**Kick-off: apple-picking robot arm for the rental fleet**

Our customer rents picking platforms to orchards. Crews change weekly, and the units get knocked, rained on and returned dirty. They want a six-axis robot arm with its own gripper and pedestal. We plan 200 a year.

**Work**
- 10 kg at the tool flange, gripper included, at 1,400 mm reach.
- First two axes 120°/s, the other four 180°/s; each turns at least 280°.
- Returns to a taught point within ±0.5 mm.
- Five apples a minute, ten hours a day, 60 days a season, for ten seasons.
- Apples 60 to 100 mm across. Skin pressure stays under 30 kPa, and the grip holds against a 12 N pull at the stalk. The gripper must see the apple it closes on.
- Wide open, the gripper passes a 200 mm gap between branches. Branches should find nothing to catch on along the arm.

**Fitting in**
- The deck has four holes for M6 screws from below, on 245 × 275 mm. Side boards stand 250 mm above it, and the arm swings over them. Slopes reach 10°.
- Supply is 48 V DC, 1.5 kW at most. There is no compressed air.
- The customer's other tools fit ISO 9409-1-50-4-M6.
- Arm, gripper and pedestal together stay under 55 kg.

**Safety and care**
- IP54.
- The arm holds its pose when power fails, and a trapped person can be freed without drive power (ISO 10218-1).
- The gripper comes off in the field with hand keys. The depot can take a drive out of its joint without cutting or breaking a bond.

We have our own machining, grinding, sheet-metal, welding, printing and electronics assembly. Outside, we can call on forges, foundries, moulders, extruders, rubber and foam converters, platers, and makers of gears and motors.

The designer's answer:

**What the outstretched shoulder has to hold**

I take the arm level and straight, at its rated reach. The load alone asks 10 × 9.81 × 1.4 = 137 N m of the shoulder. With the arm's own weight I estimate 290 N m, to be confirmed on the scales. The reach divides into 700 mm of upper arm, 586 of forearm and 114 from the first wrist axis to the tool axis.

Could the elbow's motor and brake sit at the shoulder and drive through a belt? They weigh 0.84 kg, so moving them saves 0.84 × 9.81 × 0.7 = 5.8 N m, or 2 %. That doesn't pay for a belt to seal and tension. Every joint gets its own drive.

For the gear, a planetary set with 3 arc minutes of backlash would leave 1.2 mm of play at 1,400 mm, which misses the ±0.5. I take strain wave gears of 100:1 in three sizes, with frameless motors. Continuous torque is the lower of the gear's average limit and the motor's torque × 100 × 0.7:

- Base and shoulder: the motor gives 4.3 × 70 = 301 N m and the gear allows 281, with 433 at peak.
- Elbow: 140 N m, against 69 from the load and an estimated 116 in all.
- Wrists: 35 N m. With the load's centre at the flange, its lever about the first wrist axis is at most √(114² + 106²) = 156 mm, which asks 15 N m.

So at full stretch the shoulder gear is about 3 % over its average limit. Picking rarely needs that pose, since an apple and the gripper weigh about 1.3 kg, but the brief asks for it. The shoulder must therefore get the next larger gear and a housing to suit, and the added weight has to be worked out. The motor's 301 N m is only 4 % above my estimate, so it must be checked with starts and stops once the arm is weighed. Until then I let the controller slow those moves. It also lowers the payload when its centre lies beyond the flange.

The windings suit 2,000 rpm in the large joints and 3,000 in the others, which gives 120 and 180°/s. The large output bearing takes 550 N m of tilt, above the 433 N m peak. On a 10° slope the base axis must hold 290 × sin 10° = 50 N m, so it needs a brake like the rest.

**Shells and links**

Each joint is a T: the drive slides in from the output end, and a neighbouring link plugs into the branch. The upper arm lies 185 mm beside the base axis and the forearm 45. Folded back, the forearm tube passes the upper arm with 140 − 60.5 − 46 = 33.5 mm between them.

A large housing milled from solid would start as a 12 kg block. At 400 a year a die-casting tool isn't justified either. I have the housings sand-cast in A356 with one core, and machine only seats and holes. Foot, upper arm and elbow bend are cast too. The upper arm tapers from 121 to 108 mm with a 4.5 mm wall. Where that wall begins, 50 mm from the root, the 433 N m peak bends it with 433,000 / 45,000 = 10 MPa. The forearm is straight, so it is an extruded 6061 tube, bonded over 30 mm at each end. The elbow's 204 N m peak bends it, which shears the glue with at most 204,000 / (π × 43.9² × 30) = 1.1 MPa.

Links join by stepped spigots with radial screws. The O-ring sits on a step 1.5 mm smaller in diameter, so it passes the screw holes without being cut. A rubber band covers each screw row. Foam gaskets close the caps, and a membrane plug in the elbow lets the sealed arm breathe.

**Turning cables through six hollow joints**

A cable outside the arm could be torn off by a branch, so the harness runs through the joint centres. Two power cores, a bus pair and a stop pair lie side by side. In the wrists that row is 9.4 mm wide in a lined bore of 10.1 mm.

Each joint turns up to 175° either way from mid-range. A rubber grommet holds the cores at the board and a clamped saddle holds them at the output flange, so no plug is twisted. In the wrists about 120 mm lies free, and 175° / 0.12 m is some 1,450° per metre. I order robot cores for 1,800° per metre and 10 million cycles. Along the two long links the run is tied every 100 mm to a notched aluminium carrier, tied up on the bench, because no hand reaches that far in.

The input shafts are 42CrMo4, with bearing and gear seats ground in one holding. The cases round them are turned 6061. Each joint has its own drive board under its cap. In the three bigger joints the power bridge lies on a thermal pad, on a shelf cast into the housing.

The spring brakes act through the gear: 5, 2 and 0.8 N m become 500, 200 and 80 N m. The brake supply has its own core. A battery-backed button on the control box can therefore lift one brake with the drives dead. If a controller has failed, a button under that joint's cap does so from the same supply.

**Closing on an apple**

With no air on the platform, a suction cup needs its own pump. The wrist bore leaves under 4 mm beside the cores, too little for a vacuum hose, and a pump on the gripper adds weight where it costs most. I choose two jaws with two curved fingers each. The fingertips hook in behind the fruit, so the stalk's pull doesn't rest on friction alone.

Each jaw swings 34°. Open, the pads stand 138 mm apart at the tips and the fingers measure 170 mm over all. An M8 screw drives both jaws through a nut and links. Its lead angle is 3.2°, so it holds without current. The 10.7 mm stroke takes 10.7 / 1.25 / 220 min = 2.3 s, or about 2.5 s with starting and stopping. The pads are 10 mm of soft foam, meant to stay under 25 kPa when squeezed by half.

Jaws and fingers are printed in ASA, which lets me correct the hook after a season. The fingers print on their sides, so that the layers follow the curve. The depth camera sits on the lower side plate and looks between the jaws.

**Pedestal, assembly and depot work**

A welded frame would carry the load as well, but a bent member would have to be cut out and welded anew. With 30 mm slotted profile the depot saws a new piece. The frame is 300 mm high, under a 6.35 mm steel plate held by 34 screws. With the arm over a corner, the shoulder's peak pulls the opposite deck screw with about 433 / 0.368 = 1,180 N.

Drives are built as cartridges, screwed into their housings and wired. Then the arm is stacked from the foot outward, threading the harness with the caps off. Both encoder rings are screwed on, so a cartridge comes out again once the joint is parted and its harness, board, wire plate, reader, output ring and flange are off. At the elbow the harness stays tied in the forearm. Once its saddle is open, a 3 mm slot lets the wire plate slide off the cores. The rubber grommet, 17 mm across and still tied, then follows the flange's cable tube out through the 19 mm tube bearing. With a closed plate that tie would have to be cut. The gripper slides off its collar after two plugs, one cable sleeve, the two covers and four screws.

**Against the brief**

- 10 kg at 1,400 mm: held, but missed as continuous work at full stretch. It runs slowed there.
- Speeds: met in picking, 120 and 180°/s; missed with 10 kg at full stretch. Turning range: the drives give 320° at the elbow and 350° elsewhere, less where links would touch. The shoulder's 280° on the deck: met. For that its axis must stand 700 × sin 50° + 60 = 596 mm above the deck. The foot is 212 mm high and puts it at 606, which leaves the elbow 10 mm clear. With a foot of 92 mm the axis would stand at 486, and the elbow would touch down at both ends of about 255°. With the elbow over a side board the 280° is missed: asin((606 − 250 − 60) / 700) = 25° below level gives 230°. If the customer needs 280° there too, which is still to be asked, the axis must rise to 846 mm. The limits are in the controller, with no hard stops.
- ±0.5 mm: to be tested. One step of the 19-bit output encoder is 0.017 mm at full reach.
- Five apples a minute: to be tested. Two jaw strokes leave 7 s of the 12 for moving.
- Ten seasons: to be tested. That is 1.8 million picks, and the wrist cores twist far more per metre than ordinary cable allows. They go on a torsion rig first. The gripper's brushed motor runs 1.8 million × 2 × 2.3 s = 2,300 h, and small brushes last some 1,000 to 3,000. Its maker must confirm that life, or a brushless motor goes in.
- 60 to 100 mm fruit: met for size, with 138 mm between the tips open and 26 closed. Skin pressure and the 12 N pull: to be tested with a foam sample. The palm pad is rubber, and 30 kPa over its whole 18 mm face carries only 7.6 N. It must become wider and softer, unless the hooks are shown to press the fruit on it with less.
- Seeing the apple: to be tested close up. From 300 mm on, I estimate that the jaws hide almost nothing.
- 200 mm gap: met, 170 mm.
- Nothing to catch on: missed at the gripper, where two 3.5 mm leads run outside so that it can come off. They need a smooth cover that comes off with hand keys and stays within the 200 mm gap. Its shape has still to be worked out, round two angled plugs that stand out to 66 mm from the tool axis and on to the camera, and so has its fastening.
- Deck holes: met, the legs' threads lie on 245 × 275 mm. Side boards: met, the plate's top is at 306 mm. Slope: met, 50 N m against 281.
- Supply: not shown yet. 30 A or 1,440 W for the drives and 22 W for six held brakes leave 38 W for the control box. Its draw has to be added up, and the 30 A limit lowered if it takes more. Tool flange: met, four M6 on a 50 mm circle, with a 63 mm pilot, a 31.5 mm recess and a 6 mm pin hole.
- Under 55 kg: 49.5 kg by estimate, to be weighed. The shoulder's larger gear with its housing and the cover for the gripper's leads come on top, and must stay under 5.5 kg together.
- IP54: to be tested. The gripper's linkage is open; its motor and camera are sealed.
- Holding without power: met by brake rating, 500 N m against 290 at the shoulder, 200 against 116 at the elbow, and 80 against the load's 15 at the wrists. Freeing a person: provided for, to be tested. But a lifted shoulder brake lets the arm drop, perhaps onto that person, so a way to prop it or let it down slowly must be worked out.
- Gripper removal: met, with hexagon keys of 2 and 2.5 mm. Drive removal: met, at the elbow by the slot in the wire plate. The bonded forearm is exchanged whole.

Two changes, the shoulder's larger gear with its housing and the cover for the gripper's leads, are not in the model that follows yet. Both must be in it before release, the gear first, because castings depend on it. The way to prop or lower a released arm is also still missing, and must be settled before release too.

design.py (build123d, millimetres) builds the pieces and their assembly, and ends with product, the parts list, where each made piece names the folder of its shop programs. Its other words: bodies: what moves as one, the first standing still; joins: how the copies of a body hold; joints: a tree, each at 0 in the pose drawn; stops: copies that meet at the end of a range; loops: pins that close a linkage; couples: gears, screws, belts and cables; cables: drawn only; order: each copy with the way it comes from, and how far; show: about six seconds of the product at work; stands: false if it is held, hung or bolted down; mounted: what a wall, door or bench holds; yearly: how many are made in a year; spec: the ratings, loads, sizes and flows of such a product; drives: what moves each axis; tools: tool points with their payload; tolerances: datums, sizes and fits that matter, by piece. Part 1 of 4:

FILE: design.py
"""Six-axis apple-picking arm, 10 kg at 1,400 mm, with its gripper and pedestal."""

import functools
import math
from collections import defaultdict
from types import SimpleNamespace
from typing import NamedTuple

from build123d import *


# ---------------------------------------------------------------- axes and pose
SHOULDER_HEIGHT, UPPER_ARM, FOREARM = 300, 700, 586
BASE_ANGLE, SHOULDER_ANGLE, ELBOW_ANGLE = 15.5, -52.3, 134.5
WRIST_1_ANGLE, WRIST_2_ANGLE, ROLL_ANGLE = -108, 87, 0
AXIS_RANGE, ELBOW_RANGE = 175, 160
RATIO = 100
PAYLOAD = 10  # kg on the tool flange, the gripper included

# ---------------------------------------------------------------- sizes that all joints share
GAP = 1  # between a housing and the link on its output
PLAY = 0.04  # off the diameter of a pilot
SLIP = 0.12  # play of a spigot in a milled bore
BOND = 0.06  # off the diameter of a bonded seat
TIGHT = 0.02  # on the diameter of a pressed seat
CUP_PLAY, CUP_PILOT = 0.02, 3  # the clamp disc's ground spigot centres the gear's cup, and reaches this far into the output bearing
NOSE_PLAY = 0.01  # off the diameter of the input shaft's ground nose, which centres the rigid wave generator by its H7 bore
EDGE = 0.5  # lead-in chamfer
BAND_T, BAND_STRETCH, SLIDE_T, LINER_T = 1, 0.4, 0.8, 0.4
BAND_PRESS = 0.5  # a band is longer than its step: its edge seals on the next link, or presses the sliding ring against the housing
GASKET_T, GASKET_GAP = 1.5, 1  # foam, squeezed by a third when the cap's compression limiters meet the housing
LIMITER, LIMITER_HEAD = {2.5: (2.7, 4, 4.9), 3: (3.2, 4.5, 6)}, 0.5  # bore, shank and head by the screw: brass takes the whole preload, and the cap only the foam's push
DISC_T, DISC_NOTCH = 1, 2  # the face disc lifts off at its notch, and bares the cap's screws
CAP_WEB, CAP_PROUD, CAP_LIP, CAP_DRAFT = 2, 1.3, 1.7, 1.5
SINK = 0.25  # countersunk heads lie this far under a round face
CORD, GROOVE_W, GROOVE_DEPTH = 1.5, 2, 1.25  # O-rings
FACE_CORD, FACE_GROOVE_W, FACE_GROOVE_DEPTH = 1, 1.6, 0.8  # the thin O-rings that close the gear's grease room, inside its circle of screws
SPIGOT_LAND = 2  # from the bottom of a socket to the O-ring on its spigot
SEAT_STEP, SEAT_L, SEAT_PLAY = 1.5, 5.2, 0.2  # that O-ring has a smaller seat at the socket's bottom, so that it passes the row of screw holes untouched
RAMP, RAMP_ANGLE, STEP_GAP = 0.5, 30, 0.3  # the ramp that leads it into the seat; between the steps of spigot and socket
SEAL_W, PLATE_SPIGOT = 4, 1.5
SHIM_T = 0.7  # chosen at assembly, so that the input shaft takes the gear's thrust both ways with 0.05 of end play
RING_T, RING_LIP, RING_THREAD, RING_PITCH = 3.2, 0.7, 4.5, 25.4 / 40  # the output encoder ring screws onto the cable tube, 40 threads an inch, up to its lip
RING_SCREW = (2.5, 4)  # set screw of the motor encoder ring
BOARD_T, WIRE_PLATE_T, READER_HOLE, SPACER_STUD = 1.6, 1.52, 19, 8
WIRE_SLOT = 3  # wider than any core: by it the heavy wire plate slides off a harness that stays tied
PINCH, SPLIT, SQUEEZE = 1.5, 0.1, 0.3  # rubber that holds the cores: its slit, thinner than any of them; the cut by which it opens; how far it is drawn into what presses it
GROMMET_AF, GROMMET_HEAD, GROMMET_BARB, GROMMET_NECK = 13, (17, 1), (15.5, 2), (14, 8, 2.6)  # a hexagon keys it in the wire plate; its head passes the board's centre hole
NECK_TIE, CARRIER_TIE, TIE_BITE = (1.8, 0.8, 3.2), (2.5, 1, 4.5), 0.1  # cable ties: width, thickness, head; how far one sinks into the cores
SADDLE_T, SADDLE_W, SADDLE_L, SADDLE_ROOM, SADDLE_SCREWS = 0.76, 7.5, 31, (14, 8.3), (2.5, 2, 23, 6)  # it clamps the cores to the output flange
INSERT_T, SADDLE_LEVEL, SADDLE_RUN = 6, 5.5, 10  # its rubber insert, the cores' height over the flange, and from its middle to their next corner
STILL_BEND, LIVE_BEND = 3.1, 3.6  # a cable's radius in diameters, where it lies still and where a joint works it
PILLAR_ANGLE, MOTOR_ANGLE, BRAKE_ANGLE, ENCODER_ANGLE, TUBE_ANGLE = 60, 120, 205, 235, 290  # from the branch
BOARD_TURN = MOTOR_ANGLE - 90  # a drive board has its bridge on +y, and its parts face the motor
NOTCH, PIN_INSET = 5, 2  # leads come up through notches in a board's rim; a lying socket has its pins near its back
SIGNAL_LEAD, PAIR, CORE_GAP = 1.2, 2.2, 0.2  # a thin lead; a twisted pair of the harness; between its loose cores
LAY_STEP = 20  # degrees from corner to corner, where the cores wind round each other
SHELF_W, SHELF_T, SHELF_Y, SHELF_STEP, SHELF_SLOT = 48, 8, 30.5, 1.5, (21, 9)  # cast into the housing, under a heavy board's bridge
GAP_PAD = (44, 10.5, 3)

PITCH = {2.5: 0.45, 3: 0.5, 4: 0.7, 5: 0.8, 6: 1, 8: 1.25, 10: 0.75, 20: 1.5}  # M10 and M20 fine, for panel sockets
TAP_DRILL = {2.5: 2.05, 3: 2.5, 4: 3.3, 5: 4.2, 6: 5, 8: 6.8, 10: 9.2, 20: 18.5}
CLEAR = {2.5: 2.9, 3: 3.4, 4: 4.5, 5: 5.5, 6: 6.6, 8: 9}
HEAD = {2.5: 4.5, 3: 5.5, 4: 7, 5: 8.5, 6: 10, 8: 13}  # ISO 4762
SEAT = {2.5: 5, 3: 6.2, 4: 7.6, 5: 9.5, 6: 11, 8: 14.5}
KEY = {2.5: 2, 3: 2.5, 4: 3, 5: 4, 6: 5, 8: 6}
CONE = 2.24  # ISO 10642 head over thread


class Plug(NamedTuple):
    """A keyed connector that lies flat on a board. No two kinds fit each other."""
    name: str
    size: tuple  # thick, wide, long
    contacts: str
    pins: list  # place across the socket, drill


def signal_plug(name, count):
    return Plug(name, (4, 1.25 * count + 1.5, 9), f"{count} contacts 1 A, pitch 1.25", [(1.25 * (k - (count - 1) / 2), 0.6) for k in range(count)])


def electronics(**sizes):
    e = SimpleNamespace(**sizes)
    power = e.plug[1] / 2 - e.pin / 2 - 1.8
    e.harness = Plug(f"{e.name} harness", e.plug, f"2 power contacts {e.amps} A and 4 contacts 3 A", [(power, e.pin), (-power, e.pin), *[(y, 0.8) for y in (-3, -1, 1, 3)]])
    e.motor = Plug(f"{e.name} motor", (e.plug[0], 2 * e.pins + 5, e.plug[2]), f"3 power contacts {e.amps} A", [(y, e.pin) for y in (e.pins, 0, -e.pins)])
    e.lead_r = (e.d - NOTCH) / 2
    e.row = 2 * (e.core + PAIR) + 3 * CORE_GAP
    return e


SIGNAL_PLUG, CAMERA_PLUG, BRAKE_PLUG = signal_plug("Signal", 6), signal_plug("Camera", 4), signal_plug("Brake", 2)

# Electronics in two sizes: outline, centre hole and pillar circle of the board, the reader's hub with the two encoder rings that it reads, and the harness:
# its plug, the radii at which the plug for the cable tube ends and the power sockets begin, the pitch of the motor's pins, and a power core
HEAVY = electronics(name="Heavy", d=94, hole=21, pcd=86, m=3, af=5.5, hub=58, track=(42, 56), plug=(6.4, 19, 14), entry=12, back=21, pins=5.5, pin=2.2, core=2.8, amps=30, motor_amps=25)
LIGHT = electronics(name="Light", d=72, hole=18, pcd=65, m=2.5, af=5, hub=44, track=(27, 39), plug=(4.6, 16, 13), entry=7, back=13, pins=4, pin=1.4, core=2.2, amps=15, motor_amps=7)


def joint_size(**sizes):
    """A joint's sizes, and its stations along the axis: z = 0 is the housing's output end, +z runs to the cap, +x into the branch."""
    j = SimpleNamespace(**sizes)
    j.length = j.neck + j.back
    j.web_front = -j.stand - j.web
    j.insert = -j.web_front - GAP  # how deep the output flange enters the next link
    j.case_front = j.case_m + 1
    j.case_face = j.case_front + j.hat
    j.case_seat = j.case_face + j.case_front
    j.roller_front = j.proud - j.stand  # of the outer ring; the inner ring stands proud of it, and is the output flange's pilot
    j.cup_base = j.roller[2] - j.stand
    j.ring_front = j.cup_base + j.cup
    j.ring_back = j.ring_front + j.ring_w
    j.gear_lip = j.ring_front + j.ring_w / 2 - 0.5  # gear case and motor case are each centred on half of the ring gear's rim
    j.motor_lip = j.gear_lip + 1
    j.tip = j.ring_front - j.clip[1] - round(j.nose / 12, 1)
    j.steady_front = j.ring_front + 0.5
    j.seal_front = j.ring_back + 0.5
    j.bearing_front = j.seal_front + SEAL_W + 1
    j.wall_back = j.bearing_front + j.front[2]
    j.stack_front = j.wall_back + 1 + j.end_turn
    j.stack_back = j.stack_front + j.stack
    j.coil_back = j.stack_back + j.end_turn
    j.plate_front = j.coil_back + 1
    j.case_back = j.plate_front + PLATE_SPIGOT
    j.plate_back = j.plate_front + j.plate_t
    j.brake_back = j.plate_back + j.brake_l
    j.reader = j.plate_back + j.pillar
    j.tracks = j.reader - 1.3
    j.tube_back = j.tracks - RING_LIP
    j.shaft_back = j.tracks - RING_T - 0.5
    j.wire_plate = j.reader + BOARD_T
    j.board = j.wire_plate + WIRE_PLATE_T + j.spacer
    j.case_od = j.pilot - 1
    j.tube_od = j.tube[0] - PLAY  # ground, to float in its bearing
    j.clamp_d = j.boss[1] + 4
    j.clamp_bore = j.boss[0] - 2
    j.long_screws = j.tie_screws or j.gear_screws
    j.brake_seat = j.rear[0] - 1
    j.coil_r = (j.stator / 2 - j.rim + j.stator_bore / 2 + 1.3) / 2
    return j


# Screw circles are (thread, count, circle, length), radial rows (thread, count, length), bearings (bore, outside, width).
# The gears are of the high-torque series, with limits of 281, 140 and 64 N m for average load and 433, 204 and 107 for starts and stops.
# Rated torque is the lesser of the first and the motor's torque times the ratio at 70 %; peak is the second, but the wrist's current is limited to give 80.
# Stretched out with the full load the shoulder holds about 290 N m: within the 301 that its motor gives without end, but over the gear's 281 for the
# average of a cycle. As on other arms of this class, the controller therefore slows such moves, and lowers the payload as its centre leaves the flange.
# Base and shoulder have a flanged output bearing (hat is its flange) on the race of the 80 x 120 x 16 size: C = 30 kN, 550 N m of tilting moment.
# That race lies over their gear's screws, which therefore enter from the rear; tie screws further out hold bearing, gear case and motor case together.
# Hollow wave generators, the cups' bores, hollow brakes, the windings and the elbow's 19 mm stack are ordered to these sizes from their makers.
# Screws in the joints are of class 12.9 (countersunk 10.9), and screws in metal are set with thread locker. Those of the caps are not, since it
# cracks polycarbonate: they have a dry nylon patch, and are tightened to 0.4 N m.
# The harness turns from the board toward the branch at the station way; saddle is the radius at which it is clamped to the output flange.
# The first line is the housing's outside: neck (output end to branch axis), back (branch axis to cap)
LARGE = joint_size(
    name="Large", od=150, neck=87, back=84, cap=9, disc=136, branch_d=148, branch=97, blend=8.5, band=13,
    wall=5.5, spigot=136, socket=136, radial=(5, 12, 12), recess=144.5, pilot=126, land=30, mouth=118, cap_screws=(3, 3, 127, 10),
    case_m=5, case_screws=(5, 12, 135, 20), stand=8.5, web=12.5, roller=(28, 124, 22.5), race=100, proud=6.5, hat=5.5, flange_screws=(8, 8, 84, 14),
    gear=32, gear_room=85, ring_d=110, ring_w=14, cup=23.8, boss=(28, 52, 5), clamp_t=3, cup_screws=(8, 8, 40, 18), gear_screws=(5, 12, 100, 25), tie_screws=(3, 6, 116, 50),
    tube=(25.4, 1.6), steady=(25.4, 34.925, 4.762), tube_seal=4.762, shaft_bore=27, nose=45, flat=1.5, clip=(42.5, 1.75), front=(50, 65, 7), seal=58, rear=(40, 52, 7),
    stator=115, stack=25, end_turn=6.5, stator_bore=87, rotor_bore=72, rim=2.8, slots=24, poles=28, lead=2.6, motor="4.3 N m, 900 W, wound for 2000 rpm",
    plate_t=10, plate_screws=(2.5, 6, 120, 16), brake_d=78, brake_l=18, brake_screws=(3, 3, 70, 25), brake=5,
    pillar=28, stud=6, spacer=18, e=HEAVY, run=HEAVY, drive="Heavy", way=137, saddle=22,
    rated=281, peak=433, speed=120, grams=dict(ring=430, cup=150, cam=300, outer=685, inner=1205, stack=549, coils=370, rotor=367, brake=420, disc=70))
MEDIUM = joint_size(
    name="Medium", od=117, neck=68, back=60, cap=7, disc=113.5, branch_d=108, branch=75, blend=5, band=11,
    wall=4.5, spigot=105, socket=98, radial=(4, 10, 12), recess=112.5, pilot=96, land=24, mouth=98, cap_screws=(2.5, 3, 106, 8),
    case_m=4, case_screws=(4, 12, 104, 12), stand=8, web=8, roller=(22, 85, 18.5), race=62, proud=3, hat=0, flange_screws=(5, 12, 47, 10),
    gear=25, gear_room=65, ring_d=85, ring_w=10, cup=21.8, boss=(22, 40, 4), clamp_t=3, cup_screws=(6, 8, 30, 16), gear_screws=(4, 12, 75, 50), tie_screws=None,
    tube=(19.05, 1), steady=(19.05, 25.4, 3.97), tube_seal=3.175, shaft_bore=20.5, nose=32, flat=1, clip=(30.3, 1.5), front=(35, 44, 5), seal=42, rear=(30, 37, 4),
    stator=85, stack=19, end_turn=5.5, stator_bore=63, rotor_bore=51, rim=2.2, slots=18, poles=20, lead=2, motor="2.05 N m, 640 W, wound for 3000 rpm",
    plate_t=6.5, plate_screws=(2.5, 3, 90, 10), brake_d=70, brake_l=14, brake_screws=(3, 3, 62, 20), brake=2,
    pillar=24, stud=4, spacer=5, e=HEAVY, run=LIGHT, drive="Elbow", way=96, saddle=35,
    rated=140, peak=204, speed=180, grams=dict(ring=180, cup=70, cam=140, outer=310, inner=320, stack=240, coils=140, rotor=160, brake=260, disc=40))
SMALL = joint_size(
    name="Small", od=92, neck=53, back=51, cap=9, disc=89.5, branch_d=90, branch=60, blend=4.5, band=9,
    wall=3.5, spigot=82, socket=82, radial=(3, 8, 8), recess=87.5, pilot=74, land=19, mouth=76, cap_screws=(2.5, 3, 84, 10),
    case_m=3, case_screws=(3, 8, 81, 10), stand=7, web=6.5, roller=(16, 70, 16.5), race=51, proud=3, hat=0, flange_screws=(4, 6, 39, 8),
    gear=20, gear_room=53, ring_d=70, ring_w=7.5, cup=21.3, boss=(16, 32, 3), clamp_t=2, cup_screws=(5, 8, 24, 12), gear_screws=(3, 12, 62, 45), tie_screws=None,
    tube=(12.7, 0.9), steady=(12.7, 19.05, 3.97), tube_seal=3.175, shaft_bore=14, nose=25, flat=1, clip=(23.9, 1.2), front=(30, 37, 4), seal=37, rear=(20, 27, 4),
    stator=60, stack=10, end_turn=4.5, stator_bore=43, rotor_bore=33, rim=1.8, slots=18, poles=20, lead=1.6, motor="0.5 N m, 160 W, wound for 3000 rpm",
    plate_t=6.5, plate_screws=(2.5, 3, 66.5, 10), brake_d=54, brake_l=11, brake_screws=(2.5, 3, 47, 16), brake=0.8,
    pillar=21, stud=4, spacer=4, e=LIGHT, run=LIGHT, drive="Light", way=86, saddle=13,
    rated=35, peak=80, speed=180, grams=dict(ring=100, cup=35, cam=80, outer=183, inner=209, stack=70, coils=52, rotor=50, brake=125, disc=20))
SIZES = (LARGE, MEDIUM, SMALL)

ARM_SIDE = LARGE.branch + GAP + LARGE.neck  # base axis to upper arm, 185
WRIST_STEP = SMALL.neck + GAP + SMALL.branch  # from one wrist axis to the next, 114
FOREARM_SIDE = 159 - WRIST_STEP
TOOL_REACH = 106  # wrist 2 axis to the tool flange

# ---------------------------------------------------------------- pedestal
PROFILE, PROFILE_BORE, SLOT_W, SLOT_LIP, SLOT_ROOM, SLOT_FLOOR = 30, 5, 8.2, 2.2, 16.5, 6  # 30 series, slot 8
PEDESTAL, KEY_HOLE = 300, 5  # its height; a key reaches each rail's screw through such a hole
LEG = PEDESTAL - PROFILE  # the two top rails run over the legs, and show their section at the corners
PLATE_X, PLATE_Y, PLATE_T = 275, 305, 6.35
PLATE_ROW_X, PLATE_ROW_Y = 9, 10  # screws along each edge
FASTENER, RAIL_THREAD = (24, 16, 2), 18  # the profile system's plate, which spreads a rail's screw over the slot's lips
CORNER_L, CORNER_W, CORNER_T, CORNER_RIB, CORNER_HOLE = 58, 28, 5, 3, 42  # the system's gusset bracket
RAIL_X, RAIL_Y = PLATE_X - 2 * PROFILE, PLATE_Y - 2 * PROFILE

# ---------------------------------------------------------------- foot
FOOT_D, FOOT_RIM, FOOT_NECK, FOOT_PCD = 190, 16, 76, 170
FOOT_H = SHOULDER_HEIGHT - LARGE.neck - GAP
FOOT_POCKET_W, FOOT_POCKET_R, FOOT_POCKET_Z = 20, 76, 14
FOOT_BORE_LOW, FOOT_BORE_HIGH = 140, 128
FOOT_DOWEL, FOOT_DOWEL_DEPTH, FOOT_SLOT = 8, 11, 10  # one dowel enters a hole, the other a slot that points at it
INLET_Z, INLET_R, INLET_SPOT, INLET_M = 40, 80, 40, 20  # the spot face takes a ring spanner of 25
FOOT_WASHER = (8.4, 16, 1.6)  # ISO 7089
FOOT_LOOP = 30  # the harness runs on so far past its saddle, and is plugged into the inlet with the base joint lifted
TIE_D, TIE_Z, TIE_TILT = 3.6, 223, 5

# ---------------------------------------------------------------- upper arm and forearm
ARM_ROOT, ARM_ROOT_D = 103, 121
ARM_L = UPPER_ARM - MEDIUM.branch - ARM_ROOT
ARM_WALL, ARM_BORE, ARM_TIP_BORE, ARM_SCREWS = 4.5, 88, 80, (6, 12, 104, 20)
COLLAR_WEB, COLLAR_BORE, COLLAR_ROOM, COLLAR_PILOT = 9, 78, 116, 3
BEND_X, BEND_Z, BEND_BULGE = 66, 100, 5  # the elbow's sections fan out from this point
ELBOW_D, ELBOW_END = 115, 72
ELBOW_FACE = ARM_SIDE - MEDIUM.neck - GAP
VENT_M, VENT_L, VENT_Z = 6, 6, 25  # the dark plug in the elbow housing, opposite its branch, through which the sealed arm breathes
TUBE_D = 92
TUBE_WALL, TUBE_SEAT, BEND_WALL = 2.5, 87.8, 4.5  # the extrusion's ends are bored true
TUBE_LAP, TUBE_SCREWS, TUBE_GLUE = 30, (3, 1, 16), 0.15  # bonded, and clocked by a screw at each end
SLEEVE_BORE, SLEEVE_LAP_BORE, SLEEVE_RIM = 74, 82, 3  # the elbow's spigot is bored alike
TUBE_L = FOREARM - SMALL.branch - SLEEVE_RIM - ELBOW_END
CLOCK_HOLE = 3.2  # ISO 273 fine: those two screws pass through the spigots into the harness carrier
ELBOW_LOOP = ((-35, 55), (0, 20))  # x, z of the harness's spare length, by which its saddle is screwed down with the forearm held aside

# Each long run is tied to a carrier on the bench, which then slides into its link and is screwed to the wall
CARRIER_T, CARRIER_H, CARRIER_FOOT, CARRIER_NOTCH, CARRIER_SCREWS = 6.35, 8, 10, (7, 1), (3, 1, 16)
LUG_T, LUG_R, LUG_EDGE, LUG_SCREW = 5, 43, 3.5, (3, 10)  # the upper arm's carrier hooks over the collar's web
TIE_PITCH, GATHER, TURN_LIFT = 100, 10, 0.6  # in three steps of GATHER the row of cores closes to a square; it lifts off the carrier to turn over
# face: radius of the edge that the cores lie on; feet: bore and station; ties: stations
ARM_CARRIER = SimpleNamespace(name="Arm", e=HEAVY, face=30, lug=True, feet=[(ARM_TIP_BORE, ARM_L + (MEDIUM.insert - SEAT_L - STEP_GAP) / 2)],
                              ties=[10 + TIE_PITCH * k for k in range(6)])
FOREARM_CARRIER = SimpleNamespace(name="Forearm", e=LIGHT, face=27, lug=False, feet=[(SLEEVE_LAP_BORE, z) for z in (TUBE_LAP / 2, TUBE_L - TUBE_LAP / 2)],
                                  ties=[TUBE_L / 2 + TIE_PITCH * k for k in range(-2, 3)])

# ---------------------------------------------------------------- tool end; its face is ISO 9409-1-50-4-M6
TOOL_L = TOOL_REACH - SMALL.neck - GAP
TOOL_BODY, TOOL_PILOT, TOOL_RECESS, TOOL_RECESS_DEPTH, TOOL_PCD, TOOL_PIN = 45, 63, 31.5, 6, 50, 6
TOOL_ROOM, TOOL_LEDGE, TOOL_FLOOR, TOOL_BOARD_D, TOOL_BOARD_SCREWS = 76, 32, 35, 74, (2.5, 3, 67, 6)
TOOL_POCKET, TOOL_POCKET_Z = 38, 41
TOOL_SOCKET_Z, TOOL_SOCKET_R, TOOL_SOCKET_ANGLES, TOOL_SOCKET_SPOT, TOOL_PLUG_R = 21, 44, (125, 180), 15, 12  # camera and gripper
LOOP_X, LOOP_Y, LOOP_OUT, LOOP_END, CLIP_X, CLIP = 21, 20, 26.5, -6, 5, (6, 14)  # the harness's spare length, by which it is plugged with the tool end off

# ---------------------------------------------------------------- gripper: z from the tool flange, x the way the jaws open
GRIP_COLLAR, GRIP_COLLAR_R = (68, 56, 20), 7
GRIP_TONGUE, GRIP_CABLE, GRIP_CABLE_Z, COVER_SCREW_Y = 12, 3.5, 10, 9
GRIP_SLOT, GRIP_SLOT_FLOOR, GRIP_CABLE_HOLE, GRIP_DRAIN = 7, 7, (10, 9), 4  # the motor's lead is laid into an open slot, which ends in its sleeve's seat and drains sideways
GRIP_W, GRIP_INSIDE, GRIP_PLATE_T, COVER_T, COVER_END = 44, 30, 4.76, 2, 135
GRIP_BLOCK_W = GRIP_W - 2 * COVER_T
MOUNT_Z, MOUNT_T, MOUNT_SCREW_X, TONGUE_SCREW_X = 110, 8, 15, 7
GEARMOTOR_D, GEARMOTOR_L, GEARMOTOR_PCD, GEARMOTOR_BOSS, GEARMOTOR_SHAFT, GEARMOTOR_REACH = 28, 72, 22, 16, 6, 16
GLAND = (5.5, 5)  # the leads of motor and camera are moulded in
SCREW_M, SCREW_HUB_D, SCREW_HUB_L, SCREW_BORE_L, SCREW_TIP_D, SCREW_TIP_L, SET_SCREW_Z = 8, 12, 12.5, 7.5, 5, 8, 3.5
SCREW_Z = MOUNT_Z + MOUNT_T + 1
NUT_T, NUT_PIN_X, NUT_TRAVEL, FORK_W, SLIDE_PLAY = 12, 15, 10.7, 5, 0.2
BUFFER_D, BUFFER_Y, BUFFER_SEAT, BUFFER_GIVE = 6, 11, 4, 2  # two buffers stop the nut short of the turning hub, so that it cannot lock there
# Over the whole stroke the greased thread is covered: the nut's neck slides in the nose block, and its skirt over the screw's hub
NUT_NECK, NUT_SKIRT, NUT_RECESS, SKIRT_PLAY = (11, 12), (14.5, 11), 2.5, 0.5
NUT_Z = SCREW_Z + SCREW_HUB_L + BUFFER_GIVE - NUT_RECESS
BUFFER_L = NUT_Z - MOUNT_Z - MOUNT_T + BUFFER_SEAT
NOSE_Z, NOSE_W, NOSE_SCREWS, NOSE_SCREW_L, SCREW_PLAY = NUT_Z + NUT_T + NUT_TRAVEL, 19, (5, 14), 10, 0.1
NOSE_FLOOR = NOSE_Z + NUT_NECK[1] + 0.5
PALM_Z, PALM_D, PALM_T, PALM_STEM = 189, 18, 6, (5.3, 7)  # the nose block and its pad keep a fruit of 60 to 100 mm within reach of the hooks
PIVOT_X, PIVOT_Z, PIVOT_D, LINK_PIN_D, LINK_W = 17, 166, 5, 4, 7.6
JAW_OPEN, JAW_CLOSE, JAW_L, JAW_HUB, JAW_TAIL, JAW_TAIL_R = 56, 34, 34, 5.8, (8, 14), 4.6
BAR = (8, 11, 72)
FINGER_R, FINGER_SWEEP, FINGER_W, FINGER_PITCH, FINGER_ROOT_T, FINGER_TIP_T = 96, 30, 33, 38, 9, 4
HOOK_FLAT, HOOK_R, HOOK_SWEEP = 7, 24, 55  # the tips turn in behind the fruit's widest part
FINGER_SCREW_STEP = 11
PAD_T, PAD_FROM = 10, 5  # skinned open-cell polyurethane foam: it beds the fruit at 15 kPa when squeezed by a quarter, and under 25 kPa by half
CAMERA, CAMERA_X, CAMERA_SCREWS = (20, 42, 23), -34, 30  # on the lower side plate, where it looks between the jaws
BRACKET_T, BRACKET_W, BRACKET_BEND, BRACKET_FOOT, BRACKET_TOP = 2.28, 42, 2.5, 107, 128
BRACKET_SLOT = 6  # open to the edge, for the camera's lead

UP = (Align.CENTER, Align.CENTER, Align.MIN)
DOWN = (Align.CENTER, Align.CENTER, Align.MAX)


# ================================================================ drawing aids
def sin(degrees):
    return math.sin(math.radians(degrees))


def cos(degrees):
    return math.cos(math.radians(degrees))


def outline(corners):
    """Corners (x, y), (x, y, chamfer) or (x, y, -radius) as points (x, y, r): r is the arc that ends there, + anticlockwise."""
    points = []
    for k, (x, y, *edge) in enumerate(corners):
        if not edge:
            points.append((x, y, 0))
            continue
        here = Vector(x, y)
        back, on = ((Vector(*corners[i % len(corners)][:2]) - here).normalized() for i in (k - 1, k + 1))
        leg = edge[0] if edge[0] > 0 else -edge[0] / math.tan(math.radians(back.get_angle(on)) / 2)
        a, b = here + back * leg, here + on * leg
        points += [(a.X, a.Y, 0), (b.X, b.Y, 0 if edge[0] > 0 else math.copysign(edge[0], on.cross(back).Z))]
    return points


def sketch(corners, plane=Plane.XZ):
    """The face inside those corners; on the XZ plane they are (radius, z) of a turned piece."""
    points = outline(corners)
    with BuildSketch() as face:
        with BuildLine():
            for a, b in zip(points[-1:] + points, points):
                if b[2]:
                    RadiusArc(a[:2], b[:2], -b[2])
                elif math.dist(a[:2], b[:2]) > 1e-6:
                    Line(a[:2], b[:2])
        make_face()
    return plane * face.sketch


def ring(bore, od, z0, z1, edge=0):
    """Corners of a plain ring."""
    broken = (edge,) if edge else ()
    return [(bore / 2, z0, *broken), (od / 2, z0, *broken), (od / 2, z1, *broken), (bore / 2, z1, *broken)]


def rectangle(x0, x1, y0, y1, radius=0):
    rounded = (-radius,) if radius else ()
    return [(x0, y0, *rounded), (x1, y0, *rounded), (x1, y1, *rounded), (x0, y1, *rounded)]


class Holes(NamedTuple):
    """Like holes. Each spot lies at a mouth, with its z pointing out of the piece."""
    spots: list
    d: float
    depth: float
    thread: float = 0  # tapped length
    seat: tuple = ()  # counterbore: diameter, depth
    sink: float = 0  # countersink diameter
    ream: bool = False
    through: bool = False
    lead: float = 0  # metal that may stand above the mouth


def tapped(spots, m, grip):
    """Blind holes for screws that enter by grip."""
    return Holes(spots, m, round(grip + 3.5 * PITCH[m], 1), round(grip + 1.6 * PITCH[m], 1))


def tapped_through(spots, m, depth, lead=0):
    return Holes(spots, m, depth, depth, through=True, lead=lead)


def clearance(spots, m, depth, seat=0, lead=0):
    return Holes(spots, CLEAR[m], depth, seat=(SEAT[m], seat) if seat else (), through=True, lead=lead)


def countersunk(spots, m, depth, sink=SINK):
    return Holes(spots, CLEAR[m], depth, sink=CONE * m + 2 * sink, through=True)


def facing(way, *points):
    return [Plane(point, z_dir=way).location for point in points]


def circle(screws, z, way, start=0):
    """Spots on a screw circle, on a face at z that looks along way * z."""
    _, count, pcd, *_ = screws
    return facing((0, 0, way), *[(pcd / 2 * cos(a), pcd / 2 * sin(a), z) for a in (start + 360 * k / count for k in range(count))])


def row(screws, d, z, frame=Location()):
    """Spots round a cylinder about the frame's z."""
    count = screws[1]
    return [frame * Rot(0, 0, 360 * (k + 0.5) / count) * Pos(d / 2, 0, z) * Rot(0, 90, 0) for k in range(count)]


def drill(*patterns):
    """Cuts holes in the part that is being built."""
    for h in patterns:
        over = h.lead + 0.3
        with Locations(*[spot * Pos(0, 0, over) for spot in h.spots]):
            Cylinder(h.d / 2, (h.thread or h.depth) + over, align=DOWN, mode=Mode.SUBTRACT)
            if 0 < h.thread < h.depth:
                Cylinder(TAP_DRILL[h.d] / 2, h.depth + over, align=DOWN, mode=Mode.SUBTRACT)
            if h.seat:
                Cylinder(h.seat[0] / 2, h.seat[1] + over, align=DOWN, mode=Mode.SUBTRACT)
            if h.sink:
                Cone(h.d / 4, h.sink / 2 + over, h.sink / 2 + over - h.d / 4, align=DOWN, mode=Mode.SUBTRACT)


def socket_bore(bore, depth, z=0):
    """Corners of a socket's bore, from its mouth at z, past the screw holes and down the ramp, to the bottom of the O-ring's seat."""
    step, seat = z - depth + SEAT_L, (bore - SEAT_STEP) / 2
    return [(bore / 2, z, EDGE), (bore / 2, step), (seat + RAMP, step), (seat, step - RAMP * cos(RAMP_ANGLE) / sin(RAMP_ANGLE)), (seat, z - depth)]


def socket_section(od, bore, depth, band, z=0):
    """Corners of a link's end that takes a spigot, with the step for its band: from the outside, over the end at z, to the shoulder."""
    return [(od / 2, z - band), (od / 2 - BAND_T, z - band), (od / 2 - BAND_T, z), *socket_bore(bore, depth, z)]


def spigot_groove(d, bottom, back):
    """Radius and the two z of the O-ring's groove on a spigot: its socket's bottom is at that z, and its mouth toward back * z."""
    return (d - SEAT_STEP) / 2 - GROOVE_DEPTH, bottom + back * SPIGOT_LAND, bottom + back * (SPIGOT_LAND + GROOVE_W)


def grooved(r, groove):
    """Corners of such a groove in a face of radius r, with z rising."""
    floor, (z0, z1) = groove[0], sorted(groove[1:])
    return [(r, z0), (floor, z0), (floor, z1), (r, z1)]


def spigot_nose(d, bottom, back, short=0):
    """Corners of the same spigot, from its tip, which stays that short of the bottom, over the groove to its full diameter; with z rising."""
    r, step = (d - SEAT_STEP - SEAT_PLAY) / 2, bottom + back * (SEAT_L + STEP_GAP)
    return [(r, bottom + back * short, EDGE), *grooved(r, spigot_groove(d, bottom, back))[::back], (r, step), ((d - SLIP) / 2, step)][::back]


def socket_holes(screws, od, bore, band, frame):
    """The row of countersunk holes under the band of such an end; the frame's z points out of it."""
    return countersunk(row(screws, od - 2 * BAND_T, -band / 2, frame), screws[0], (od - bore) / 2 - BAND_T + 0.5)


def spigot_holes(screws, d, bore, z, frame=Location()):
    return tapped_through(row(screws, d, z, frame), screws[0], (d - bore) / 2 + 0.3)


# ================================================================ pedestal
def profile_section():
    side = PROFILE / 2
    half = [(SLOT_W / 2, side), (SLOT_W / 2, side - SLOT_LIP), (SLOT_ROOM / 2, side - SLOT_LIP), (SLOT_ROOM / 2, SLOT_FLOOR + 4), (SLOT_ROOM / 2 - 4, SLOT_FLOOR)]
    quarter = [(side, side, -2), *half, *[(-x, y) for x, y in half[::-1]]]
    return [(round(x * cos(a) - y * sin(a), 6), round(x * sin(a) + y * cos(a), 6), *r) for a in (0, 90, 180, 270) for x, y, *r in quarter]


def rail_holes(length):
    return [Holes(facing((0, 0, 1), (0, 0, length)) + facing((0, 0, -1), (0, 0, 0)), 6, RAIL_THREAD, RAIL_THREAD)]


def cross_holes(d, along, *levels):
    """Through a profile's core, from the floor of one slot to that of the other."""
    return Holes(facing(along, *[(SLOT_FLOOR * along[0], SLOT_FLOOR * along[1], z) for z in levels]), d, 2 * SLOT_FLOOR, through=True)


def leg_holes():
    return [cross_holes(KEY_HOLE, (1, 0, 0), PROFILE / 2), cross_holes(KEY_HOLE, (0, 1, 0), PROFILE / 2),
            Holes(facing((0, 0, 1), (0, 0, LEG)), 6, RAIL_THREAD, RAIL_THREAD), Holes(facing((0, 0, -1), (0, 0, 0)), 6, 11.5, 11.5)]


def top_rail_holes():
    """The plate's corner screws pass through it into the legs."""
    ends = PROFILE / 2, PLATE_Y - PROFILE / 2
    return [cross_holes(CLEAR[6], (1, 0, 0), *ends), cross_holes(KEY_HOLE, (0, 1, 0), *ends)]


def make_profile(length, holes):
    with BuildPart() as bar:
        extrude(sketch(profile_section(), Plane.XY), length, dir=(0, 0, 1))
        Cylinder(PROFILE_BORE / 2, length, align=UP, mode=Mode.SUBTRACT)
        drill(*holes)
    return bar.part


def make_leg():
    return make_profile(LEG, leg_holes())


def make_rail(length):
    return make_profile(length, rail_holes(length))


def make_top_rail():
    return make_profile(PLATE_Y, top_rail_holes())


def plate_screw_points():
    a, b = (PLATE_X - PROFILE) / 2, (PLATE_Y - PROFILE) / 2
    xs, ys = ([-s + 2 * s * k / (n - 1) for k in range(n)] for s, n in ((a, PLATE_ROW_X), (b, PLATE_ROW_Y)))
    return [(x, y) for x in xs for y in ys if x in (xs[0], xs[-1]) or y in (ys[0], ys[-1])]


def base_plate_holes():
    return [clearance(facing((0, 0, 1), *[(x, y, PLATE_T) for x, y in plate_screw_points()]), 6, PLATE_T),
            clearance(circle((8, 4, FOOT_PCD), PLATE_T, 1), 8, PLATE_T),
            tapped_through(facing((0, 0, -1), (0, 0, 0)), VENT_M, PLATE_T),  # for the drain plug under the foot
            Holes(circle((8, 2, FOOT_PCD), PLATE_T, 1, 135), FOOT_DOWEL - TIGHT, PLATE_T, ream=True, through=True)]


def base_plate_outline():
    return rectangle(-PLATE_X / 2, PLATE_X / 2, -PLATE_Y / 2, PLATE_Y / 2, 2)


def make_base_plate():
    with BuildPart() as plate:
        extrude(sketch(base_plate_outline(), Plane.XY), PLATE_T, dir=(0, 0, 1))
        drill(*base_plate_holes())
    return plate.part


# ================================================================ foot; its inlet lies on +x
def foot_section():
    shoulder = FOOT_H - LARGE.insert
    return [(FOOT_BORE_LOW / 2, 0), (FOOT_D / 2, 0, 1), (FOOT_D / 2, FOOT_RIM, -20), (LARGE.branch_d / 2, FOOT_NECK, -12),
            *socket_section(LARGE.branch_d, LARGE.spigot, LARGE.insert, LARGE.band, FOOT_H), (FOOT_BORE_HIGH / 2, shoulder)]


def foot_holes():
    return [clearance(circle((8, 4, FOOT_PCD), FOOT_POCKET_Z, 1, 45), 8, FOOT_POCKET_Z),
            Holes(facing((0, 0, -1), (0, FOOT_PCD / 2, 0)), FOOT_DOWEL + TIGHT, FOOT_DOWEL_DEPTH, ream=True),
            tapped_through(facing((1, 0, 0), (INLET_R, 0, INLET_Z)), INLET_M, 16),
            socket_holes(LARGE.radial, LARGE.branch_d, LARGE.spigot, LARGE.band, Pos(0, 0, FOOT_H))]


def make_foot():
    with BuildPart() as foot:
        revolve(sketch(foot_section()), Axis.Z)
        with BuildSketch(Plane.XY.offset(FOOT_POCKET_Z)):
            with PolarLocations(FOOT_POCKET_R + 20, 4, 45):
                RectangleRounded(40, FOOT_POCKET_W, 8.5)
        extrude(amount=FOOT_H, mode=Mode.SUBTRACT)
        with BuildSketch():
            with Locations((0, -FOOT_PCD / 2)):
                SlotOverall(FOOT_SLOT, FOOT_DOWEL + PLAY, rotation=90)
        extrude(amount=FOOT_DOWEL_DEPTH, mode=Mode.SUBTRACT)
        with Locations(*facing((1, 0, 0), (INLET_R, 0, INLET_Z))):
            Cylinder(INLET_SPOT / 2, 20, align=UP, mode=Mode.SUBTRACT)
        drill(*foot_holes())
    return foot.part


# ================================================================ joint housing
def branch_end(j):
    """Frame at the end of a housing's branch, z outward."""
    return Pos(j.branch, 0, j.neck) * Rot(0, 90, 0)


@functools.cache
def housing_skin(name):
    j = next(j for j in SIZES if j.name == name)
    with BuildPart() as skin:
        Cylinder(j.od / 2, j.length, align=UP, rotation=(0, 0, 180))
        with BuildSketch(Plane.YZ):
            with Locations((0, j.neck)):
                Circle(j.branch_d / 2)
        extrude(amount=j.branch)
        fillet([e for e in skin.edges() if e.geom_type not in (GeomType.CIRCLE, GeomType.LINE)], j.blend)
    return skin.part


def shelf_top(j):
    """Frame at the inner edge of the milled land that the gap pad lies on."""
    return Rot(0, 0, BOARD_TURN) * Pos(0, SHELF_Y, j.board - GAP_PAD[2])


def shelf(j, stock):
    """It leads the bridge's heat into the wall; the motor's plug passes through its slot."""
    below, above = (Align.CENTER, Align.MIN, Align.MAX), (Align.CENTER, Align.MIN, Align.MIN)
    with BuildPart() as ledge:
        with Locations(shelf_top(j) * Pos(0, 0, -SHELF_STEP)):
            Box(SHELF_W, j.od / 2, SHELF_T, align=below)
            Box(*GAP_PAD[:2], SHELF_STEP + stock, align=above)
            with Locations((0, GAP_PAD[1] + 0.5, 0)):
                Box(*SHELF_SLOT, SHELF_T, align=below, mode=Mode.SUBTRACT)
    return ledge.part


def housing_room(j, stock=0):
    """The cored hollow, with stock left in the gear case's seat and on the shelf."""
    ledges = [shelf(j, stock / 2)] if j.e is HEAVY else []
    inner, seat, rim = j.od / 2 - j.wall, j.pilot / 2 - stock, j.length - j.cap_screws[3]
    wide, narrow = j.branch_d / 2 - j.wall - 0.5, j.socket / 2 - 3
    with BuildPart() as room:
        revolve(sketch([(0, -j.branch), (wide, -j.branch), (wide, -j.insert - 12), (narrow, -j.insert - 5), (narrow, 0), (0, 0)], Plane(branch_end(j) * Plane.XZ.location)), Axis((0, 0, j.neck), (1, 0, 0)))
        with Locations((0, 0, j.land + 1)):
            Box(4 * j.od, 2 * j.od, rim - j.land - 2, align=UP, mode=Mode.INTERSECT)
        with Locations(branch_end(j)):
            Cylinder(narrow, j.insert - 2, align=DOWN)
        revolve(sketch([(0, 0), (seat, 0), (seat, j.land - stock), (inner, j.land + inner - j.pilot / 2), (inner, rim - inner + j.mouth / 2), (j.mouth / 2, rim),
                        (j.mouth / 2, j.length), (0, j.length)], Plane.XZ.rotated((0, 0, 180))), Axis.Z)
        for ledge in ledges:
            add(ledge, mode=Mode.SUBTRACT)
    return room.part


def vent_hole():
    return tapped_through(facing((-1, 0, 0), (-MEDIUM.od / 2, 0, VENT_Z)), VENT_M, (MEDIUM.od - MEDIUM.pilot) / 2 + EDGE)


def housing_holes(j):
    return [tapped(case_screw_spots(j, j.case_seat), j.case_m, j.case_screws[3] - j.case_face),
            tapped(circle(j.cap_screws, j.length, 1, PILLAR_ANGLE), j.cap_screws[0], j.cap_screws[3] - cap_seat(j)),
            socket_holes(j.radial, j.branch_d, j.socket, j.band, branch_end(j)), *[vent_hole()] * (j is MEDIUM)]


def make_housing(j):
    with BuildPart() as housing:
        add(housing_skin(j.name))
        add(housing_room(j), mode=Mode.SUBTRACT)
        revolve(sketch([(0, 0), (j.recess / 2 + EDGE, 0), (j.recess / 2, EDGE), (j.recess / 2, j.case_seat), (j.pilot / 2 + EDGE, j.case_seat),
                        (j.pilot / 2, j.case_seat + EDGE), (0, j.case_seat + EDGE)]), Axis.Z, mode=Mode.SUBTRACT)
        end, axis = Plane(branch_end(j) * Plane.XZ.location), Axis((0, 0, j.neck), (1, 0, 0))
        revolve(sketch([(0, 0), (j.socket / 2 + EDGE, 0), (j.socket / 2, -EDGE), *socket_bore(j.socket, j.insert)[1:], (0, -j.insert)], end), axis, mode=Mode.SUBTRACT)
        revolve(sketch(ring(j.branch_d - 2 * BAND_T, j.branch_d + 2, -j.band, 0), end), axis, mode=Mode.SUBTRACT)
        drill(*housing_holes(j))
    return housing.part


def cap_seat(j):
    """Height of the cap screws' heads over the housing's end."""
    return j.cap - DISC_T - j.cap_screws[0] - 0.5


def cap_section(j):
    r, lean, under = j.od / 2, math.tan(math.radians(CAP_DRAFT)), j.cap - DISC_T - CAP_WEB
    low = GASKET_GAP - CAP_LIP
    return [(0, under), (r - 1.8 - lean * (under - GASKET_GAP), under, -1), (r - 1.8, GASKET_GAP), (r + 0.15, GASKET_GAP), (r + 0.15 + lean * CAP_LIP, low),
            (r + CAP_PROUD, low), (r + CAP_PROUD - lean * (j.cap - low), j.cap, -min(3, r + CAP_PROUD - j.disc / 2 - 1.2)),
            (j.disc / 2 + 0.2, j.cap), (j.disc / 2 + 0.15, j.cap - DISC_T), (0, j.cap - DISC_T)]


def cap_bosses(j):
    """The bosses round the three screws, run into the wall."""
    m = j.cap_screws[0]
    r, high = SEAT[m] / 2 + 1.3, j.cap - DISC_T - 1 - GASKET_GAP
    with BuildPart() as bosses:
        with Locations(*circle(j.cap_screws, GASKET_GAP, 1, PILLAR_ANGLE)):
            Cone(r, r + high * sin(CAP_DRAFT), high, align=UP)
        with Locations((0, 0, GASKET_GAP)):
            Cylinder(j.od / 2 - 1, high, align=UP, mode=Mode.INTERSECT)
    return bosses.part


def cap_screw_room(j):
    """The hole for a compression limiter, under a counterbore with draft."""
    m, floor, lean = j.cap_screws[0], cap_seat(j) - LIMITER_HEAD, math.tan(math.radians(1))
    with BuildPart() as room:
        revolve(sketch([(0, 0), (LIMITER[m][1] / 2, 0), (LIMITER[m][1] / 2, floor), (SEAT[m] / 2, floor), (SEAT[m] / 2 + lean * (j.cap - floor), j.cap), (0, j.cap)]), Axis.Z)
    return room.part

def make_cap(j):
    room = cap_screw_room(j)
    with BuildPart() as cap:
        revolve(sketch(cap_section(j)), Axis.Z)
        add(cap_bosses(j))
        with Locations(*circle(j.cap_screws, 0, 1, PILLAR_ANGLE)):
            add(room, mode=Mode.SUBTRACT)
    return cap.part


def cap_disc_outline(j):
    with BuildSketch() as face:
        Circle(j.disc / 2)
        with Locations((j.disc / 2 + DISC_NOTCH / 4, 0)):
            Circle(DISC_NOTCH, mode=Mode.SUBTRACT)
    return face.sketch


def make_cap_disc(j):
    with BuildPart() as disc:
        extrude(cap_disc_outline(j), DISC_T)
    return disc.part


def gasket_holes(j):
    return [Holes(circle(j.cap_screws, GASKET_T, 1, PILLAR_ANGLE), LIMITER[j.cap_screws[0]][1], GASKET_T, through=True)]


def make_gasket(j):
    with BuildPart() as gasket:
        revolve(sketch(ring(j.mouth, j.od - 0.2, 0, GASKET_T)), Axis.Z)
        drill(*gasket_holes(j))
    return gasket.part


def make_band(od, width):
    """Stretched over a row of radial screws, from z = 0 down. It is drawn free, so its stretch lies inside the seat, and its edge in what it presses on."""
    with BuildPart() as band:
        revolve(sketch(ring(od - 2 * (BAND_T + BAND_STRETCH), od, -width, BAND_PRESS)), Axis.Z)
    return band.part


def make_sliding_ring(j):
    with BuildPart() as slide:
        revolve(sketch(ring(j.spigot + 0.4, j.od - 2, 0, SLIDE_T)), Axis.Z)
    return slide.part


# ================================================================ the drive inside a joint
def pitch_d(j):
    return j.gear * 2.54


def case_groove(j):
    return j.pilot / 2 - GROOVE_DEPTH, j.land - 6, j.land - 6 + GROOVE_W


def bearing_relief(j):
    """The gear case's bore at the output bearing: it clears the inner ring."""
    return j.race + 3 if j.hat else j.gear_room


def face_seals(j):
    """The O-rings at output bearing, ring gear's front and ring gear's back: bore, z of the face, and the way in which the grooved face looks."""
    return [(bearing_relief(j) + 2, j.cup_base, -1), (j.gear_room + 2, j.ring_front, 1), (j.gear_room + 2, j.ring_back, -1)]


def face_groove(bore, z, looks):
    return ring(bore + FACE_CORD - FACE_GROOVE_W, bore + FACE_CORD + FACE_GROOVE_W, *sorted((z, z - looks * FACE_GROOVE_DEPTH)))


def gear_case_section(j):
    lip, bore, r = j.gear_lip, j.gear_room, (j.pilot - SLIP) / 2
    relief = [(bore / 2, j.cup_base + 1, 0.3), (bearing_relief(j) / 2, j.cup_base + 1)] if j.hat else []
    return [(j.roller[1] / 2, j.case_face, EDGE), (j.recess / 2 - 0.3, j.case_face, 0.3), (j.recess / 2 - 0.3, j.case_seat, EDGE), (r, j.case_seat), *grooved(r, case_groove(j)),
            (r, lip, EDGE), ((j.ring_d + PLAY) / 2, lip, 0.3), ((j.ring_d + PLAY) / 2, j.ring_front), (bore / 2, j.ring_front), *relief, (bearing_relief(j) / 2, j.cup_base),
            (j.roller[1] / 2, j.cup_base)]


def case_screw_spots(j, z):
    return circle(j.case_screws, z, -1, 180 / j.case_screws[1])


def long_screw_spots(j, z, looks=-1):
    """The screws that hold the cartridge together; tie screws stand between those of the gear."""
    return circle(j.long_screws, z, looks, 180 / j.gear_screws[1] if j.tie_screws else 0)


def long_screw_head(j):
    return j.roller_front + j.long_screws[0]


def gear_case_holes(j):
    m, _, _, length = j.gear_screws
    holes = [clearance(case_screw_spots(j, j.case_face), j.case_m, j.case_front),
             clearance(long_screw_spots(j, j.cup_base), j.long_screws[0], (j.gear_lip if j.tie_screws else j.ring_front) - j.cup_base)]
    return holes + [tapped(circle(j.gear_screws, j.ring_front, 1), m, length - j.ring_w)] * bool(j.tie_screws)


def make_gear_case(j):
    with BuildPart() as case:
        revolve(sketch(gear_case_section(j)), Axis.Z)
        for seal in face_seals(j)[:2]:
            revolve(sketch(face_groove(*seal)), Axis.Z, mode=Mode.SUBTRACT)
        drill(*gear_case_holes(j))
    return case.part


def motor_case_section(j):
    lip, r, stator = j.motor_lip, j.case_od / 2, (j.stator + BOND) / 2
    coils, shoulder = j.stator / 2 - j.rim + 0.7, min(j.seal, j.front[1]) / 2 - 1.2
    return [((j.ring_d + PLAY) / 2, lip, 0.3), (r, lip, EDGE), (r, j.case_back, EDGE), (stator, j.case_back, EDGE), (stator, j.stack_front), (coils, j.stack_front),
            (coils, j.wall_back), (j.front[1] / 2, j.wall_back, EDGE), (j.front[1] / 2, j.bearing_front), (max(shoulder, j.front[1] / 2 - 2), j.bearing_front),
            *([(j.front[1] / 2 - 2, j.seal_front + SEAL_W + 0.5), (shoulder, j.seal_front + SEAL_W + 0.5)] if j.front[1] / 2 - 2 > shoulder else []),
            (shoulder, j.seal_front + SEAL_W), (j.seal / 2, j.seal_front + SEAL_W), (j.seal / 2, j.seal_front, EDGE),
            (j.gear_room / 2, j.seal_front), (j.gear_room / 2, j.ring_back), ((j.ring_d + PLAY) / 2, j.ring_back)]


def plate_screw_spots(j, z):
    return circle(j.plate_screws, z, 1, 90)


def motor_case_holes(j):
    (m, _, pcd, length), face = j.long_screws, j.motor_lip if j.tie_screws else j.ring_back
    spots, gear_m = long_screw_spots(j, face), j.gear_screws[0]
    holes = [tapped_through(spots, m, j.wall_back - face) if pcd < j.stator else tapped(spots, m, long_screw_head(j) + length - face),
             tapped(plate_screw_spots(j, j.case_back), j.plate_screws[0], j.plate_screws[3] - j.plate_t + PLATE_SPIGOT)]
    return holes + [Holes(circle(j.gear_screws, j.ring_back, -1), SEAT[gear_m], gear_m + 0.5)] * bool(j.tie_screws)  # room for the heads of the gear's screws


def make_motor_case(j):
    with BuildPart() as case:
        revolve(sketch(motor_case_section(j)), Axis.Z)
        revolve(sketch(face_groove(*face_seals(j)[2])), Axis.Z, mode=Mode.SUBTRACT)
        drill(*motor_case_holes(j))
    return case.part


def rear_plate_section(j):
    seat, spigot, lip = j.plate_front + j.rear[2] + SHIM_T, (j.stator + BOND - PLAY) / 2, j.rear[1] / 2 - 2
    return [(j.rear[1] / 2, j.plate_front, EDGE), (spigot, j.plate_front, EDGE), (spigot, j.case_back), (j.case_od / 2, j.case_back, 0.3),
            (j.case_od / 2, j.plate_back, 0.3), (lip, j.plate_back, 0.3), (lip, seat), (j.rear[1] / 2, seat)]


def rear_plate_notches(j):
    """Ways for the harness and the motor leads: angle, radius at the bottom, width."""
    return [(0, j.brake_d / 2, round(j.e.row) + 4), (MOTOR_ANGLE, min(j.coil_r, j.e.lead_r) - 5, 2 * j.e.pins + 6)]


def pillar_spots(e, z, way=1):
    return circle((e.m, 3, e.pcd), z, way, PILLAR_ANGLE)


def rear_plate_holes(j):
    return [clearance(plate_screw_spots(j, j.plate_back), j.plate_screws[0], j.plate_t),
            tapped_through(circle(j.brake_screws, j.plate_back, 1, PILLAR_ANGLE), j.brake_screws[0], j.plate_t),
            tapped_through(pillar_spots(j.e, j.plate_back), j.e.m, j.plate_t)]


def make_rear_plate(j):
    with BuildPart() as plate:
        revolve(sketch(rear_plate_section(j)), Axis.Z)
        for angle, r, width in rear_plate_notches(j):
            with BuildSketch(Plane.XY.offset(j.plate_front)):
                with PolarLocations(r + 30, 1, angle):
                    RectangleRounded(60, width, 3.5)
            extrude(amount=j.plate_t, mode=Mode.SUBTRACT)
        drill(*rear_plate_holes(j))
    return plate.part


def shaft_seats(j):
    """Radii of the seats that are ground in one holding: for tube bearing, wave generator, front and rear bearing."""
    return (j.steady[1] - TIGHT / 2) / 2, (j.nose - NOSE_PLAY) / 2, (j.front[0] + TIGHT / 2) / 2, (j.rear[0] + TIGHT / 2) / 2


def shaft_tolerances(j):
    """The bands of those seats. A thin bearing loses most of its seat's interference from its play, so none is tighter than drawn."""
    stations = (j.steady_front + j.steady[2] / 2, j.ring_front + j.ring_w / 2, j.bearing_front + j.front[2] / 2, j.plate_front + j.rear[2] / 2)
    return {"features": [{"at": [0, round(r, 3), round(z, 2)], "size": band} for r, z, band in zip(shaft_seats(j), stations, ("H6", "js6", "h6", "h6"))]}


def shaft_section(j):
    tip, clip, hub = j.tip, j.ring_front - j.clip[1] - 0.1, (j.rotor_bore - BOND) / 2
    steady, nose, front, rear = shaft_seats(j)
    magnets, seat = j.stack_front - 2, (j.brake_seat - PLAY) / 2
    return [(steady, tip, 0.3), (nose, tip, EDGE), (nose, clip), (j.clip[0] / 2, clip), (j.clip[0] / 2, j.ring_front), (nose, j.ring_front),
            (nose, j.ring_back), (front, j.ring_back, EDGE), (front, j.wall_back), (front + 1.1, j.wall_back), (front + 1.1, j.wall_back + 1),
            (hub + 1.5, j.wall_back + 1, 0.3), (hub + 1.5, magnets), (hub, magnets), (hub, j.stack_back + 2, EDGE), (rear + 1.1, j.stack_back + 2),
            (rear + 1.1, j.plate_front), (rear, j.plate_front), (rear, j.plate_back + 1, 0.3), (seat, j.plate_back + 1), (seat, j.shaft_back, 0.3),
            (j.shaft_bore / 2, j.shaft_back, 0.3), (j.shaft_bore / 2, j.steady_front + j.steady[2] + 1), (j.steady[1] / 2 - 1, j.steady_front + j.steady[2] + 1),
            (j.steady[1] / 2 - 1, j.steady_front + j.steady[2]), (steady, j.steady_front + j.steady[2])]


def shaft_flats(j):
    """The flats that drive wave generator and brake disc: x of the flat, from z, to z."""
    return [(j.nose / 2 - j.flat, j.tip, j.ring_back), (j.brake_seat / 2 - j.flat, j.plate_back + 1, j.shaft_back)]


def make_input_shaft(j):
    with BuildPart() as shaft:
        revolve(sketch(shaft_section(j)), Axis.Z)
        for x, z0, z1 in shaft_flats(j):
            with Locations((x + 5, 0, z0)):
                Box(10, j.nose, z1 - z0, align=UP, mode=Mode.SUBTRACT)
    return shaft.part


def flange_groove(j):
    return spigot_groove(j.spigot, j.web_front, 1)


def flange_section(j):
    r, skirt, floor, pilot, tube = (j.spigot - SLIP) / 2, j.roller[1] / 2 + 1.5, j.roller_front - 0.5, (j.race + PLAY) / 2, (j.tube_od + BOND) / 2
    return [(j.tube[0] / 2 - j.tube[1], j.web_front, 1), *spigot_nose(j.spigot, j.web_front, 1), (r, 0, 0.3), (skirt, 0, 0.3), (skirt, floor),
            (pilot, floor, 0.3), (pilot, -j.stand), (tube, -j.stand, 0.3), (tube, j.web_front + 1.5), (j.tube[0] / 2 - j.tube[1], j.web_front + 1.5)]


def saddle_seat(j):
    """Frame on the flange's outer face: z out of it, x along the cores as they leave the axis."""
    return Pos(-j.saddle, 0, j.web_front) * Rot(0, 180, 0)


def saddle_spots(z):
    return circle(SADDLE_SCREWS, z, 1, 90)


def flange_holes(j):
    m, spots = j.flange_screws[0], [saddle_seat(j) * spot for spot in saddle_spots(0)]
    blind = tapped(spots, SADDLE_SCREWS[0], SADDLE_SCREWS[3] - SADDLE_T)
    return [clearance(circle(j.flange_screws, j.web_front, -1), m, j.web, m + 0.2), blind if blind.depth < j.web else tapped_through(spots, blind.d, j.web),
            tapped(row(j.radial, j.spigot, -GAP - j.band / 2), j.radial[0], j.radial[2] - 2.5)]


def make_output_flange(j):
    with BuildPart() as flange:
        revolve(sketch(flange_section(j)), Axis.Z)
        drill(*flange_holes(j))
    return flange.part


def saddle_holes():
    return [clearance(saddle_spots(SADDLE_T), SADDLE_SCREWS[0], SADDLE_T)]


def make_saddle():
    """Its feet meet the flange, and so set the squeeze of the insert. The bends have a radius of one thickness."""
    t, y, high = SADDLE_T, SADDLE_ROOM[0] / 2, SADDLE_ROOM[1]
    half = [(y, high, -t), (y, 0, -2 * t), (SADDLE_L / 2, 0), (SADDLE_L / 2, t), (y + t, t, -t), (y + t, high + t, -2 * t)]
    with BuildPart() as saddle:
        extrude(sketch(half + [(-across, *rest) for across, *rest in half[::-1]], Plane.YZ), SADDLE_W / 2, both=True)
        drill(*saddle_holes())
    return saddle.part


def saddle_insert_outline():
    """It lies flat in its own frame, with y out of the flange. The row of cores slides into its slit from the side."""
    x, top, end = SADDLE_ROOM[0] / 2, SADDLE_ROOM[1] + SQUEEZE, -HEAVY.row / 2
    low, high = SADDLE_LEVEL - PINCH / 2, SADDLE_LEVEL + PINCH / 2
    return [(-x, 0, -EDGE), (x, 0, -EDGE), (x, low, -EDGE), (end, low, -EDGE), (end, high, -EDGE), (x, high, -EDGE), (x, top, -SADDLE_T), (-x, top, -SADDLE_T)]


def make_saddle_insert():
    with BuildPart() as insert:
        extrude(sketch(saddle_insert_outline(), Plane.XY), INSERT_T, dir=(0, 0, 1))
    return insert.part


def cable_tube_section(j):
    return ring(j.tube[0] - 2 * j.tube[1], j.tube_od, j.web_front + 1.5, j.tube_back)


def make_cable_tube(j):
    with BuildPart() as tube:
        revolve(sketch(cable_tube_section(j)), Axis.Z)
    return tube.part


def cup_screw_spots(j, z):
    return circle(j.cup_screws, z, 1, 180 / j.cup_screws[1])


def clamp_disc_holes(j):
    return [Holes(cup_screw_spots(j, j.clamp_t), j.cup_screws[0] + 0.3, j.clamp_t, through=True)]


def clamp_disc_section(j):
    """z = 0 bears on the cup's boss; the spigot passes through the boss into the output bearing's inner ring."""
    bore, pilot, tip = j.clamp_bore / 2, (j.boss[0] - CUP_PLAY) / 2, -j.boss[2] - CUP_PILOT
    return [(bore, tip), (pilot, tip, 0.3), (pilot, 0), (j.clamp_d / 2, 0, 0.3), (j.clamp_d / 2, j.clamp_t), (bore, j.clamp_t)]


def make_clamp_disc(j):
    with BuildPart() as disc:
        revolve(sketch(clamp_disc_section(j)), Axis.Z)
        drill(*clamp_disc_holes(j))
    return disc.part


def spider(e):
    """A hub with an arm to each pillar."""
    with BuildSketch() as face:
        Circle(e.hub / 2)
        with PolarLocations(e.pcd / 4, 3, PILLAR_ANGLE):
            SlotCenterToCenter(e.pcd / 2, e.d - e.pcd)
    return face.sketch


def grommet_key(over=0):
    """A hexagon, so that the wire plate fits on its pillars any way round."""
    r = (GROMMET_AF / 2 + over) / cos(30)
    return sketch([(r * cos(a), r * sin(a), -1 - over) for a in range(30, 390, 60)], Plane.XY)
